Hello,

We sell boating and camping gear and want a folding grappling hook for our own range. People will throw it on a rope to pull down branches, recover things from the water, clear weed and hold a small boat. It won't be sold for carrying people.

It must hold a steady pull of 2.5 kN in the hollow of its claws when more than one has caught, and half of that on a single claw. Opened, its points should lie on a circle at least 150 mm across. Folded, it has to drop into the 85 mm round holders in our boat lockers and be no longer than 215 mm. It gets thrown by hand, so please keep it to 520 g without its pouch. Our 16 mm mooring rope must pass through and tie on.

It will be used in fresh water, sometimes salt, with mud and grit. Owners will rinse and oil it. They must be able to open, lock and fold it with bare, wet hands and no tool, and there must be nothing loose to drop overboard. It must not fold in mid-throw. We'd like a simple pouch with it.

We expect to sell 20,000 a year and can pay about 18 euros each, pouch included. The maker is a small marine-hardware metalworking shop. It can pay for simple dies at this volume, but assembly is handwork at a bench, with jigs and no automatic line.

Regards,
Purchasing

**Design reasoning**

**Where the pull goes**

The brief asks for 2.5 kN on several claws and 1.25 kN on one. I size for 2.9 kN, or 1.45 kN on each of two claws, to have something in hand. Three claws sharing evenly is the easy case. The hard one is two claws on a ledge, because the hook then tilts into line with the rope and the shank bends.

I take three claws. With two, the hook can lie flat on the bottom with neither digging in. A fourth would add about 80 g with its hinge, and take a hook of some 460 g past the 520 g limit.

Each claw pivots 20 mm from the axis, and the middle of its hollow lies 42.6 mm further out. The catch tries to spread the claw, so something inboard of the pivot must stop it. I give each claw a heel that reaches in and lands on a solid floor in the head, centred 11.3 mm from the pivot. One claw at 1.45 kN then puts 1,450 × 42.6 / 11.3 = 5.47 kN on the floor and 5.47 + 1.45 = 6.9 kN on the pivot. These two forces size the head.

**A lock with nothing to drop**

The stop carries the load, so the lock only has to prevent folding. A pull-out pin at each claw is cheap, but makes three loose pieces and three jobs for wet hands. A spring-loaded sleeve is quick, but its spring and sliding fit must live with grit, and the claws keep their play. I choose a screw. The shank runs through the head in an M10 × 1.5 thread and carries a fixed cap on its tip. Turning the eye draws the cap down on all three heels and squeezes them against their floors. The rope pulls the cap the same way, so load tightens the clamp.

Five turns lift the cap 7.5 mm, which frees the heels to swing up beneath it. The claws fold 54.7 degrees, until their points meet the shank. Screwing the cap back down puts its rim into a notch in each raised heel and keeps the points in.

With greased faces at a friction of 0.15, a hand torque of 2 N m gives about 2,000 / (1.0 + 1.6) = 770 N of clamp; the two terms are the effective arms, in mm, of thread and cap face. The thread's lead angle is 3 degrees, well below its friction angle, so the setting should stay.

**Shank and claws in hard steel**

With two claws loaded, the line of pull passes about 27 mm from the rod at the hub's mouth. A 10 mm rod sees 2,900 × 27 / 98 = 800 MPa in bending, and about 840 MPa with the tension. Forged 304 yields near 205 MPa. Even at the brief's 2.5 kN it would need a 15 mm rod, and the extra 70 g breaks the mass limit. Stainless 420 at 46 HRC yields near 1,250 MPa, so the rod stays at 10 mm. I temper at 250 °C, below the range where 420 loses its rust resistance.

The shank is drop forged with its eye, then turned, threaded, cross-drilled, hardened and polished. The eye has an 18.8 mm bore for the 16 mm rope and a 6 mm round section, which bends at about 2,900 × 12.4 / π / 21.2 = 540 MPa. Round sections give the forging its draft. Inside the hub an 11.9 mm journal runs in a 12 mm reamed bore, so that journal and thread take the bending as a pair. The journal's upper ramp also ends the unlocking travel.

The claws are 420 too. At the pivot hole they see about 300 MPa, which 304 plate would not stand. They are 5 mm plate with five teeth about 7 mm apart. A die would pay at 60,000 a year, but the slender point would tear in it, so they are cut by laser. The heels' tops are ground to one height after hardening, because the cap would otherwise grip only the highest.

**Three forks round a hub**

The ears reach 31 mm from the axis. Milling the head in one piece starts from a 63 mm bar, and 23 mm of that weighs about 570 g, more than the whole hook. At 18 euros that is out. Instead I turn a small 304 hub and weld on three brackets of 3 mm 304 sheet, made in a progressive die. Each bracket is a saddle with an ear at each side, and neighbouring ears make a fork 5.4 mm wide.

The pivots lift the brackets, so I don't leave that to the welds alone. The hub has a 22 mm crown with a flute for each bracket, and a 2.5 mm lip over each flute bears on the saddle's top edge. Below the crown the hub is an 18 mm sleeve. Slots 5.4 mm wide and 12.5 mm deep take the heels. The contact on a slot's floor is about 23 mm². With the cap also pressing 1.45 kN on the heel, the floor carries 6.6 kN, or 290 MPa. Bright-drawn bar yields at 400 MPa, and the floors lie far enough from the seams to keep that.

The pivots are cold-headed 304 rivets with a 7.9 mm shoulder, in double shear at 6,900 / (2 × 49) = 70 MPa. The shoulder is as long as the fork is wide over its ears, 11.4 mm. The washer under the formed tail seats on the shoulder's end, and riveting can't pinch the claw.

The cap is a 32 × 7 mm disc of 304, turned from bar. It can't be welded to the hardened shank without softening it, so it is screwed on and pinned.

**Bought parts and bench work**

Spring pins (ISO 8752, 3 × 24), washers (ISO 7092, size 6) and a 104 × 230 mm polyester drawstring pouch are stock articles. The folded hook measures about 196 mm round its claws, and the pouch 208 mm.

1. Clamp the brackets in their flutes and TIG weld from outside, below each saddle and along each lip.
2. Drill each fork through in one pass, then ream and tap the hub, so that weld distortion doesn't reach the holes. Polish and passivate.
3. Fit claws, rivets and washers, and form the tails with an orbital riveter.
4. Grease thread, journal, slots and heels, and screw the shank in from below.
5. Wipe the grease off the shank's tip, screw on the cap with thread locker to fill the play, cross-drill it in a jig that finds the shank's hole, and drive in the pin. Grease the cap's face.
6. Cycle the lock, pull-test samples, fold and pack.

**Against the brief**

- Pull of 2.5 kN on two or three claws: not shown yet; samples to be pull-tested. The ears look tightest. Above each hole, two shear planes 4.9 mm long carry 3,450 / (2 × 4.9 × 3) = 117 MPa at 2.9 kN shared evenly, against about 120 at yield. On two claws the tilt makes that about 121, or 104 at 2.5 kN, before its sideways pull, which loads one ear of a fork more. That share, and the lip and seams under a bracket's lift, must be worked out before release.
- Half on one claw: not surely met in the hollow. The hook then tilts into line with the rope, which puts about 112 MPa on the ears at 1.25 kN, and thin sheet or a hole off its place can use up the rest; at 1.45 kN they would start to yield. It is missed at the very point, which I estimate bears about 0.8 kN. The ears must become thicker, or higher above their holes.
- Points on a 150 mm circle: met, 169 mm.
- 85 mm holder: met, 73 mm.
- Length of 215 mm: met, 192 mm, open or folded.
- Mass of 520 g: met. The specification says 440 g, and the pieces as drawn add up to about 460 g.
- 16 mm rope: met, 18.8 mm bore.
- Bare hands, no tool, nothing loose: met in layout, with five turns and a pinned cap. Wet-hand use is to be tested.
- No folding in mid-throw: to be tested. The clamp depends on grease; dry heels can tip and wedge under the cap, and the lock is then stiff to undo. The friction at which they wedge is still to be worked out.
- Fresh and salt water, mud and grit: to be tested. No seal is drawn, so grit can enter the thread and the journal's 0.1 mm play; if they bind, the hub needs one. All the metal is stainless and water drains through the forks, but 420 resists salt less well than 304 and needs the rinse and oil.
- Pouch: met, bought.
- 20,000 a year, bench assembly: the dies suit the volume, and jigs set the welding and the pin hole.
- 18 euros: not costed. The small hub with stamped brackets, the headed rivets and the stock parts serve it.

Some weak spots stay open. The whole 2.9 kN on one claw would stretch the ears and bend the shank, which yields from about 2.4 kN, so the hook must be sold with its one-claw limit stated. The claws have 0.4 mm of side play, more if the plate is thin, and may rattle when folded.

design.py (build123d, millimetres) builds the pieces and their assembly, and ends with product, the parts list, where each made piece names the folder of its shop programs. Its other words: bodies: what moves as one, the first standing still; joins: how the copies of a body hold; joints: a tree, each at 0 in the pose drawn; after: joints that move first; holds_by: the pair that keeps a setting, or hand, or load; stops: copies that meet at the end of a range; order: each copy with the way it comes from, and how far; show: about six seconds of the product at work; stands: false if it is held, hung or bolted down; mounted: what a wall, door or bench holds; set: formed after fitting; beside: lies by the product; carries: the load of its use; yearly: how many are made in a year; spec: the ratings, loads, sizes and flows of such a product.

FILE: design.py
"""Folding three-claw grappling hook in stainless steel, with its pouch.

Turning the eye screws the shank through the hub. The cap on its tip then frees the claws, clamps
their heels in the hub's slots (open), or enters the heels' notches (folded). Locked open, the rope
pulls the cap onto the heels, so the load tightens the clamp.
"""
from math import acos, atan2, cos, degrees, hypot, radians, sin, tan, tau

from build123d import *


LENGTH = 191
CLAWS = 3
RATING = 2900  # newtons of steady pull in the teeth of two or three claws; one claw alone takes half of it
BREAK = 0.4  # chamfer on turned edges

# Shank with eye
SHANK_D = 10
EYE_BORE, EYE_WIRE = 18.8, 6
NECK_D, NECK_L, NECK_BLEND = 5.5, 15, 6
PITCH, TURNS = 1.5, 5  # thread ISO M10 for hub and cap, and its turns from locked to free
LEAD_IN, RUN_OUT = 1, 4.5  # the thread runs out on the full rod, with no groove
JOURNAL_PLAY, RAMP = 0.1, 2  # the journal takes the shank's bending; its upper ramp ends the travel
RAMP_BLEND = 5  # under the journal, where the rod is bent most
CENTRE_D = 2  # 60 degree centre hole in the tip

# Cap, and the cross pin that keeps it from turning on the shank
CAP_D, CAP_H = 32, 7
CAP_GAP = 3  # above the brackets
PIN_D, PIN_WALL, PIN_L, PIN_TURN = 3, 0.6, 24, 60  # spring pin ISO 8752, and its angle to the eye
PIN_HOLE = 3.3  # in the shank: the pin takes the torque, and leaves the pull to the thread
PIN_GRIP = 0.1  # the free pin is 0.3 larger than its hole in the cap, and is drawn nearly closed

# Hub: a sleeve under a crown, which has a flute for each bracket and a slot for each heel
HUB_D, HUB_BORE, SLEEVE_L = 18, 12, 26
CROWN_D, LIP_H = 22, 2.5  # a lip over each flute takes the bracket's lift
HUB_THREAD_L, THREAD_ROOM = 11, 10.5  # the thread, and the plain bore at both its ends
THREAD_SINK = 2  # under the slots, so that a heel's dent cannot pinch it

# Bracket
SHEET, BEND_R, EAR_ANGLE = 3, 3, 44
BRACKET_H, EAR_H, EAR_REACH, EAR_CORNER = 23, 18, 31, 1.5
PIVOT_R, PIVOT_DROP = 20, 8  # from the axis, and from the bracket's top edge
SIDE_PLAY = 0.4  # of a claw in its fork and slot
EAR_HOLE = 8  # drilled through each fork after welding

# Claw, about its pivot: x outward, y toward the cap
CLAW_T = 5
BACK_CENTRE, BACK_R = Vector(-5.5, -62), 70
BELLY_CENTRE, BELLY_R = Vector(0, -73), 64
BACK_START, BACK_END, BELLY_START = 86, -1, 80  # angles about those centres
TEETH, TOOTH_H = 5, 4.5
TOOTH_START, TOOTH_STEP, TOOTH_LEAN = 64.5, 6.5, 2  # angles along the belly
TIP_R, ROOT_R, POINT_R = 0.5, 1, 0.4
BEVEL_L, BEVEL_ANGLE = 4, 12  # ground on both sides of the point
PIVOT_HOLE, CHIN_DROP, CHIN_R = 8.2, 10, 18  # the chin under the pivot swings clear of the crown
HEEL_DROP, HEEL_PAD, HEEL_R = 2, 7, 1.5  # the heel lies between the slot's floor and the cap
TOE_ROOM, PAD_ROOM, CHIN_ROOM = 0.4, 2, 1  # from the heel's unrounded corners to shank and crown
NOTCH_ROOM = Vector(0.8, 0.45)  # from the notch's root to the cap's rim when folded

# Shoulder rivet and washer
HEAD_D, HEAD_H, HEAD_EDGE = 12, 3, 0.6
SHOULDER_D, TAIL_D = EAR_HOLE - 0.1, 6  # the tail lies outside the fork, and bears no shear
SHOULDER_LEAD = 0.5  # a cone that finds the claw's hole
UPSET_D, UPSET_H = 8, 2.5
WASHER_BORE, WASHER_D, WASHER_T = 6.4, 11, 1.6  # ISO 7092, size 6

# Pouch: height, width, depth and pleat of each row. It is large enough for the folded hook
POUCH = [(0, 104, 4, 0), (8, 98, 15, 0), (18, 86, 26, 0.5), (50, 84, 42, 1), (100, 86, 44, 1),
         (150, 84, 44, 1), (185, 75, 38, 2), (205, 56, 30, 3), (220, 30, 20, 2.5), (230, 15, 12, 1)]
PLEATS, CLOTH, HEM_Z = 9, 0.2, 214
CORD_D, KNOT_D, KNOT_AT = 1.5, 6, (-44, -15, 128)
CORD_STRANDS = [[(-6, 0, 223), (-15, -2, 225), (-29, -8, 210), (-38, -13, 185), (-45, -15, 128), (-48, -15, 119)],
                [(-3, -4, 223), (-8, -12, 222), (-17, -17, 207), (-26, -19, 180), (-43, -15, 128), (-43, -15, 119)]]

# Worked out; heights count from the bottom of the eye
SPACING = 360 / CLAWS
EYE_R = (EYE_BORE + EYE_WIRE) / 2
EYE_Z = EYE_R + EYE_WIRE / 2
CAP_Z = LENGTH - CAP_H
HEEL_RISE = PIVOT_DROP + CAP_GAP
PIVOT_Z = CAP_Z - HEEL_RISE
SEAT_Z = PIVOT_Z - HEEL_DROP
HUB_Z = CAP_Z - CAP_GAP + LIP_H
CROWN_H = LIP_H + BRACKET_H
HUB_L = CROWN_H + SLEEVE_L
SLOT_DEPTH = HUB_Z - SEAT_Z
THREAD_DEPTH = SLOT_DEPTH + THREAD_SINK
BORE_L = HUB_L - THREAD_DEPTH - HUB_THREAD_L - RUN_OUT
JOURNAL_D = HUB_BORE - JOURNAL_PLAY
RAMP_Z = HUB_Z - HUB_L + BREAK
STOP_Z = HUB_Z - HUB_L + BORE_L - TURNS * PITCH  # where the upper ramp is as wide as the plain bore
JOURNAL_Z = STOP_Z + RAMP * (THREAD_ROOM - SHANK_D) / (JOURNAL_D - SHANK_D)
PIN_Z = CAP_Z + CAP_H / 2
TIP_Z = LENGTH + LEAD_IN
CENTRE_DEPTH = CENTRE_D / 2 / tan(radians(30))
FORK = CLAW_T + SIDE_PLAY
EAR_FACE = FORK / 2 + SHEET
SHOULDER_L = 2 * EAR_FACE
GRIP = SHOULDER_L + WASHER_T
SADDLE_ANGLE = 2 * EAR_ANGLE + SPACING - 180
FLUTE_R = BEND_R + SHEET
BEND_OUT = HUB_D / 2 + FLUTE_R
# A flat lies between the saddle and each bend, as room for the die
LAND = (BEND_OUT * cos(radians(EAR_ANGLE)) - EAR_FACE - BEND_R) / sin(radians(EAR_ANGLE))
EAR_ROOT = BEND_OUT * sin(radians(EAR_ANGLE)) + LAND * cos(radians(EAR_ANGLE))


def polar(centre, radius, angle):
    return centre + Vector(radius, 0).rotate(Axis.Z, angle)


# A claw folds until its point meets the shank; its notch then lies at the cap's rim
POINT = polar(BACK_CENTRE, BACK_R - POINT_R, BACK_END)
SWING = degrees(acos((SHANK_D / 2 + POINT_R - PIVOT_R) / POINT.length) + atan2(POINT.Y, POINT.X))
NOTCH = (Vector(CAP_D / 2 - PIVOT_R, HEEL_RISE) - NOTCH_ROOM).rotate(Axis.Z, SWING)

SHANK_END = [  # diameter and height, from the journal up
    (JOURNAL_D, RAMP_Z + RAMP), (JOURNAL_D, JOURNAL_Z - RAMP), (SHANK_D, JOURNAL_Z), (SHANK_D, LENGTH),
    (SHANK_D - 2 * LEAD_IN, TIP_Z), (CENTRE_D, TIP_Z), (0, TIP_Z - CENTRE_DEPTH)]
PIN_AT = Pos(0, 0, PIN_Z) * Rot(0, 0, PIN_TURN) * Rot(0, 90, 0)


def shank_body(end):
    neck_z = EYE_Z + EYE_R
    with BuildPart() as shank:
        with BuildSketch(Plane.YZ) as half:
            with BuildLine():
                neck = TangentArc((SHANK_D / 2, neck_z + NECK_L), (NECK_D / 2, neck_z), tangent=(0, -1))
                Polyline(neck @ 0, (SHANK_D / 2, RAMP_Z), *[(d / 2, z) for d, z in end], (0, neck_z), neck @ 1)
            make_face()
            fillet(half.vertices().sort_by_distance((SHANK_D / 2, RAMP_Z))[0], RAMP_BLEND)
        revolve(axis=Axis.Z)
        with Locations(Location((0, 0, EYE_Z), (90, 0, -90))):
            Torus(EYE_R, EYE_WIRE / 2)
        fillet(shank.edges().filter_by(GeomType.BSPLINE), NECK_BLEND)
    return shank.part


def make_shank():
    with BuildPart() as shank:
        add(shank_body(SHANK_END))
        with Locations(PIN_AT):
            Hole(PIN_HOLE / 2)
    return shank.part


def make_cap():
    """The clamping face is at z = 0."""
    with BuildPart() as cap:
        with BuildSketch():
            Circle(CAP_D / 2)
        extrude(amount=CAP_H)
        chamfer(cap.edges().filter_by(GeomType.CIRCLE), BREAK)
        Hole(SHANK_D / 2)
        with Locations(Pos(0, 0, -CAP_Z) * PIN_AT):
            Hole(PIN_D / 2)
    return cap.part


def make_pin():
    with BuildPart() as pin:  # its slit is left out
        Cylinder((PIN_D + PIN_GRIP) / 2, PIN_L)
        Hole(PIN_D / 2 - PIN_WALL)
    return pin.part


def make_hub():
    """The top face is at z = 0, and one slot faces +x."""
    with BuildLine() as flute:  # from the centre of one of a bracket's bends to the other
        saddle = CenterArc((0, 0), BEND_OUT, (SPACING - SADDLE_ANGLE) / 2, SADDLE_ANGLE)
        PolarLine(saddle @ 0, LAND, direction=-(saddle % 0))
        PolarLine(saddle @ 1, LAND, direction=saddle % 1)
    with BuildPart() as hub:
        with BuildSketch():
            Circle(CROWN_D / 2)
            with PolarLocations(0, CLAWS):
                SlotArc(flute.wire(), 2 * FLUTE_R, mode=Mode.SUBTRACT)
        extrude(amount=-CROWN_H)
        for d, h in ((CROWN_D, LIP_H), (HUB_D, HUB_L)):
            with BuildSketch():
                Circle(d / 2)
            extrude(amount=-h)
        CounterBoreHole(SHANK_D / 2, THREAD_ROOM / 2, THREAD_DEPTH)
        with Locations(hub.faces().sort_by(Axis.Z)[0]):
            CounterBoreHole(THREAD_ROOM / 2, HUB_BORE / 2, BORE_L, BORE_L + RUN_OUT)
        chamfer(hub.edges().group_by(Axis.Z)[0], BREAK)
        with BuildSketch(), PolarLocations(HUB_D / 2, CLAWS):
            Rectangle(HUB_D, FORK)
        extrude(amount=-SLOT_DEPTH, mode=Mode.SUBTRACT)
    return hub.part


def make_bracket():
    """A saddle with two ears, about the hub's axis. The pivots are at z = 0."""
    bottom = PIVOT_DROP - BRACKET_H
    with BuildPart() as bracket:
        with BuildSketch(Plane.XY.offset(bottom)):
            with BuildLine():
                ear = Line((EAR_REACH, FORK / 2), (EAR_ROOT, FORK / 2))
                bend = JernArc(ear @ 1, ear % 1, FLUTE_R, -EAR_ANGLE)
                land = PolarLine(bend @ 1, LAND, direction=bend % 1)
                JernArc(land @ 1, land % 1, HUB_D / 2, SADDLE_ANGLE / 2)
                offset(amount=SHEET, side=Side.RIGHT)
            make_face()
        extrude(amount=BRACKET_H)
        with BuildSketch(Plane.XZ):
            Polygon((EAR_ROOT, bottom), (EAR_REACH, bottom), (EAR_REACH, PIVOT_DROP - EAR_H), align=None)
            with Locations((PIVOT_R, 0)):
                Circle(EAR_HOLE / 2)
        extrude(amount=-EAR_FACE, mode=Mode.SUBTRACT)
        fillet(bracket.edges().filter_by(Axis.Y).group_by(Axis.X)[-1], EAR_CORNER)
        mirror(about=Plane.XZ.rotated((0, 0, SPACING / 2)))
    return bracket.part


def claw_outline(pad_stock=0):
    roots = [polar(BELLY_CENTRE, BELLY_R, TOOTH_START - i * TOOTH_STEP) for i in range(TEETH + 1)]
    tips = [polar(BELLY_CENTRE, BELLY_R - TOOTH_H, TOOTH_START - TOOTH_LEAN - i * TOOTH_STEP) for i in range(TEETH)]
    chin, throat = (0, -CHIN_DROP), (CROWN_D / 2 + CHIN_ROOM - PIVOT_R, -HEEL_DROP)
    toe = (SHANK_D / 2 + TOE_ROOM - PIVOT_R, -HEEL_DROP)  # lands on the slot's floor
    pad = [(SHANK_D / 2 + PAD_ROOM - PIVOT_R + x, HEEL_RISE + pad_stock) for x in (0, HEEL_PAD)]  # takes the cap's pressure
    with BuildSketch() as outline:
        with BuildLine():
            back = CenterArc(BACK_CENTRE, BACK_R, BACK_START, BACK_END - BACK_START)
            point = TangentArc(back @ 1, POINT + (BELLY_CENTRE - POINT).normalized() * POINT_R, tangent=back % 1)
            RadiusArc(roots[-1], point @ 1, BELLY_R)
            for tooth in zip(roots, tips, roots[1:]):
                Polyline(*tooth)
            belly = CenterArc(BELLY_CENTRE, BELLY_R, TOOTH_START, BELLY_START - TOOTH_START)
            Line(belly @ 1, chin)
            RadiusArc(chin, throat, CHIN_R)
            Polyline(throat, toe, NOTCH, *pad, back @ 0)
        make_face()
        for corners, radius in ((tips + [toe] + pad, TIP_R), (roots + [NOTCH], ROOT_R), ([throat, back @ 0], HEEL_R)):
            fillet([outline.vertices().sort_by_distance(corner)[0] for corner in corners], radius)
    return outline.sketch


def make_claw():
    side, taper = CLAW_T / 2, 2 * BEVEL_L * tan(radians(BEVEL_ANGLE))
    with BuildPart() as claw:
        extrude(claw_outline(), side, both=True)
        Hole(PIVOT_HOLE / 2)
        with BuildSketch(Plane.YZ):
            Polygon((POINT.Y + BEVEL_L, side), (POINT.Y - BEVEL_L, side), (POINT.Y - BEVEL_L, side - taper), align=None)
            mirror(about=Plane.XZ)
        extrude(amount=BACK_R, mode=Mode.SUBTRACT)
    return claw.part


def make_rivet(end_d=UPSET_D, end_h=UPSET_H):
    """As set. The head bears at z = 0; the shoulder bears in both ears, and the washer is set against its end."""
    with BuildPart() as rivet:
        with BuildSketch():
            Circle(SHOULDER_D / 2)
        extrude(amount=-SHOULDER_L)
        end = rivet.faces().sort_by(Axis.Z)[0]
        chamfer(end.edges(), SHOULDER_LEAD / 2, SHOULDER_LEAD, reference=end)
        for d, z, h in ((HEAD_D, 0, HEAD_H), (TAIL_D, 0, -GRIP), (end_d, -GRIP, -end_h)):
            with BuildSketch(Plane.XY.offset(z)):
                Circle(d / 2)
            extrude(amount=h)
        rims = rivet.edges().filter_by(GeomType.CIRCLE).sort_by(Axis.Z)
        fillet([rims[0], rims[-1]], HEAD_EDGE)
    return rivet.part


def make_washer():
    with BuildPart() as washer:
        with BuildSketch():
            Circle(WASHER_D / 2)
        extrude(amount=WASHER_T)
        Hole(WASHER_BORE / 2)
    return washer.part


def pouch_body(inset):
    angles = [tau * i / (4 * PLEATS) for i in range(4 * PLEATS)]
    with BuildPart() as body:
        for row, (z, width, depth, pleat) in enumerate(POUCH):
            waves = [(a, pleat * sin(PLEATS * a - row) - inset) for a in angles]
            with BuildSketch(Plane.XY.offset(max(z, inset))):
                with BuildLine():
                    Spline([((width / 2 + w) * cos(a), (depth / 2 + w) * sin(a)) for a, w in waves], periodic=True)
                make_face()
        loft()
    return body.part


def make_pouch():
    """Sewn flat along the bottom, and gathered at the mouth by a knotted drawcord."""
    with BuildPart() as hem:
        add(pouch_body(-2 * CLOTH))
        split(bisect_by=Plane.XY.offset(HEM_Z))
    with BuildPart() as pouch:
        with Locations(KNOT_AT):
            Sphere(KNOT_D / 2)
        for points in CORD_STRANDS:
            with BuildLine():
                strand = Spline(points)
            with BuildSketch(strand ^ 0):
                Circle(CORD_D / 2)
            sweep()
        add([pouch_body(0), hem.part])
        add(pouch_body(CLOTH), mode=Mode.SUBTRACT)
    return pouch.part


LEAN, EYE_TURN = 27, -65
EYE_HEIGHT = EYE_R * hypot(cos(radians(LEAN)), sin(radians(LEAN)) * cos(radians(EYE_TURN))) + EYE_WIRE / 2
POSE = Pos(0, 0, EYE_HEIGHT) * Rot(0, -LEAN, 0) * Pos(0, 0, -EYE_Z)
SHANK_AT = POSE * Rot(0, 0, EYE_TURN)
FORKS = [POSE * Pos(0, 0, PIVOT_Z) * Rot(0, 0, 180 + i * SPACING) for i in range(CLAWS)]
PIVOTS = [fork * Pos(PIVOT_R, 0, 0) * Rot(90, 0, 0) for fork in FORKS]
POUCH_AT = Pos(72, 50, 0)

if __name__ == "__main__":
    bracket, claw, rivet, washer = make_bracket(), make_claw(), make_rivet(), make_washer()
    assembly = Compound(children=[
        FORKS[0] * Pos(0, 0, HUB_Z - PIVOT_Z) * make_hub(),  # Hub-1
        *[fork * bracket for fork in FORKS],  # Bracket
        *[pivot * claw for pivot in PIVOTS],  # Claw
        *[pivot * Pos(0, 0, -EAR_FACE) * Rot(180, 0, 0) * rivet for pivot in PIVOTS],  # Rivet
        *[pivot * Pos(0, 0, EAR_FACE) * washer for pivot in PIVOTS],  # Washer
        SHANK_AT * make_shank(),  # Shank-1
        SHANK_AT * Pos(0, 0, CAP_Z) * make_cap(),  # Cap-1
        SHANK_AT * PIN_AT * make_pin(),  # Pin-1
        POUCH_AT * make_pouch(),  # Pouch-1
    ])

SOFT, HARD = {"material": "stainless steel 304"}, {"material": "stainless steel 420"}  # 304 would yield in shank and claws
PLAIN, POLISHED = {"finish": "stainless steel"}, {"finish": "polished stainless steel"}
THREAD = {"d": SHANK_D, "pitch": PITCH}
UP = POSE.z_axis.direction
EACH = range(1, CLAWS + 1)
FREE = TURNS * 360
BITE = polar(BELLY_CENTRE, BELLY_R, TOOTH_START - TEETH * TOOTH_STEP / 2)  # the middle of the row of teeth
product = {
    "name": "Folding grappling hook",
    "yearly": 20000,
    "pieces": {
        "Shank": {"folder": "shank", **HARD, **POLISHED, "threads": [
            {"male": True, **THREAD, "from": [0, 0, STOP_Z + RUN_OUT], "to": [0, 0, TIP_Z]}]},
        "Hub": {"folder": "hub", **SOFT, **POLISHED, "threads": [
            {"male": False, **THREAD, "from": [0, 0, -THREAD_DEPTH - HUB_THREAD_L], "to": [0, 0, -THREAD_DEPTH]}]},
        "Cap": {"folder": "cap", **SOFT, **POLISHED, "threads": [{"male": False, **THREAD, "from": [0, 0, 0], "to": [0, 0, CAP_H]}]},
        "Pin": {"bought": "spring pin ISO 8752 3 x 24, stainless", "material": "stainless spring steel 301", **PLAIN},
        "Bracket": {"folder": "bracket", **SOFT, **POLISHED},
        "Claw": {"folder": "claw", **HARD, **POLISHED},
        "Rivet": {"folder": "rivet", **SOFT, **PLAIN, "set": True},
        "Washer": {"bought": "washer ISO 7092 6, A2", **SOFT, **PLAIN},
        "Pouch": {"bought": "polyester drawstring pouch 104 x 230", "material": "fabric", "finish": "black fabric", "grams": 8},
    },
    "bodies": {"head": ["Hub-1"], "shank": ["Shank-1", "Cap-1", "Pin-1"], **{f"claw {n}": [f"Claw-{n}"] for n in EACH}},
    "joins": [
        # TIG from outside, across the flute under the saddle and along the lip; beads are not drawn
        *[[f"Bracket-{n}", "Hub-1", "weld"] for n in EACH],
        *[[f"Rivet-{n}", f"Washer-{n}", "stake"] for n in EACH],
        ["Shank-1", "Cap-1", "glue"],  # thread locker only fills the play of the pinned thread
        ["Pin-1", "Cap-1", "press"],
    ],
    "joints": [
        # Thread, journal, slots and the cap's face are greased: dry heels would tip and wedge under the cap
        {"name": "lock", "type": "screw", "on": "head", "moves": "shank", "at": FORKS[0].position, "axis": UP,
         "pitch": PITCH, "range": [0, FREE], "holds_by": ["Cap-1", "Claw-1"]},
        # The cap holds a claw only open or folded, and between these it swings freely
        *[{"name": f"fold {n}", "type": "hinge", "on": "head", "moves": f"claw {n}", "at": pivot.position,
           "axis": -pivot.z_axis.direction, "range": [0, SWING], "after": {"lock": FREE},
           "holds_by": ["Cap-1", f"Claw-{n}"]} for n, pivot in zip(EACH, PIVOTS)],
    ],
    "stops": [
        *[{"joint": "lock", "at": 0, "between": ["Cap-1", f"Claw-{n}"]} for n in EACH],
        {"joint": "lock", "at": FREE, "between": ["Shank-1", "Hub-1"]},
        *[{"joint": f"fold {n}", "at": 0, "between": [f"Claw-{n}", "Hub-1"]} for n in EACH],
        *[{"joint": f"fold {n}", "at": SWING, "between": [f"Claw-{n}", "Shank-1"]} for n in EACH],
    ],
    "order": [
        {"put": ["Hub-1"]},
        *[{"put": [f"Bracket-{n}"], "from": (fork * Rot(0, 0, SPACING / 2)).x_axis.direction, "travel": 30}
          for n, fork in zip(EACH, FORKS)],
        *[step for n, pivot in zip(EACH, PIVOTS) for step in (
            {"put": [f"Claw-{n}"], "from": UP, "travel": 40},
            {"put": [f"Rivet-{n}"], "from": -pivot.z_axis.direction, "travel": 20},
            {"put": [f"Washer-{n}"], "from": pivot.z_axis.direction, "travel": 10})],
        {"put": ["Shank-1"], "from": -UP, "travel": 65},  # it is screwed in
        {"put": ["Cap-1"], "from": UP, "travel": 15},  # it is screwed on
        {"put": ["Pin-1"], "from": (SHANK_AT * PIN_AT).z_axis.direction, "travel": CAP_D},
        {"put": ["Pouch-1"], "from": [1, 0, 0], "travel": 30},
    ],
    "show": [
        {"move": {"lock": FREE}, "seconds": 1},
        {"move": {f"fold {n}": SWING for n in EACH}, "seconds": 1.2},
        {"move": {"lock": 0}, "seconds": 1},
        {"move": {"lock": FREE}, "seconds": 1},
        {"move": {f"fold {n}": 0 for n in EACH}, "seconds": 1.2},
        {"move": {"lock": 0}, "seconds": 1},
    ],
    "carries": [{"on": [f"Claw-{n}" for n in EACH], "newtons": RATING, "way": UP}],
    "stands": False,
    "mounted": ["Shank-1"],  # a rope through the eye holds it, not a wall or bench
    "beside": ["Pouch-1"],
    "spec": {"grams": 440, "loads": [  # two claws on a ledge
        {"on": f"Claw-{n}", "newtons": RATING / 2, "way": UP, "at": (pivot * Pos(BITE)).position}
        for n, pivot in zip(EACH[:2], PIVOTS)]},
}
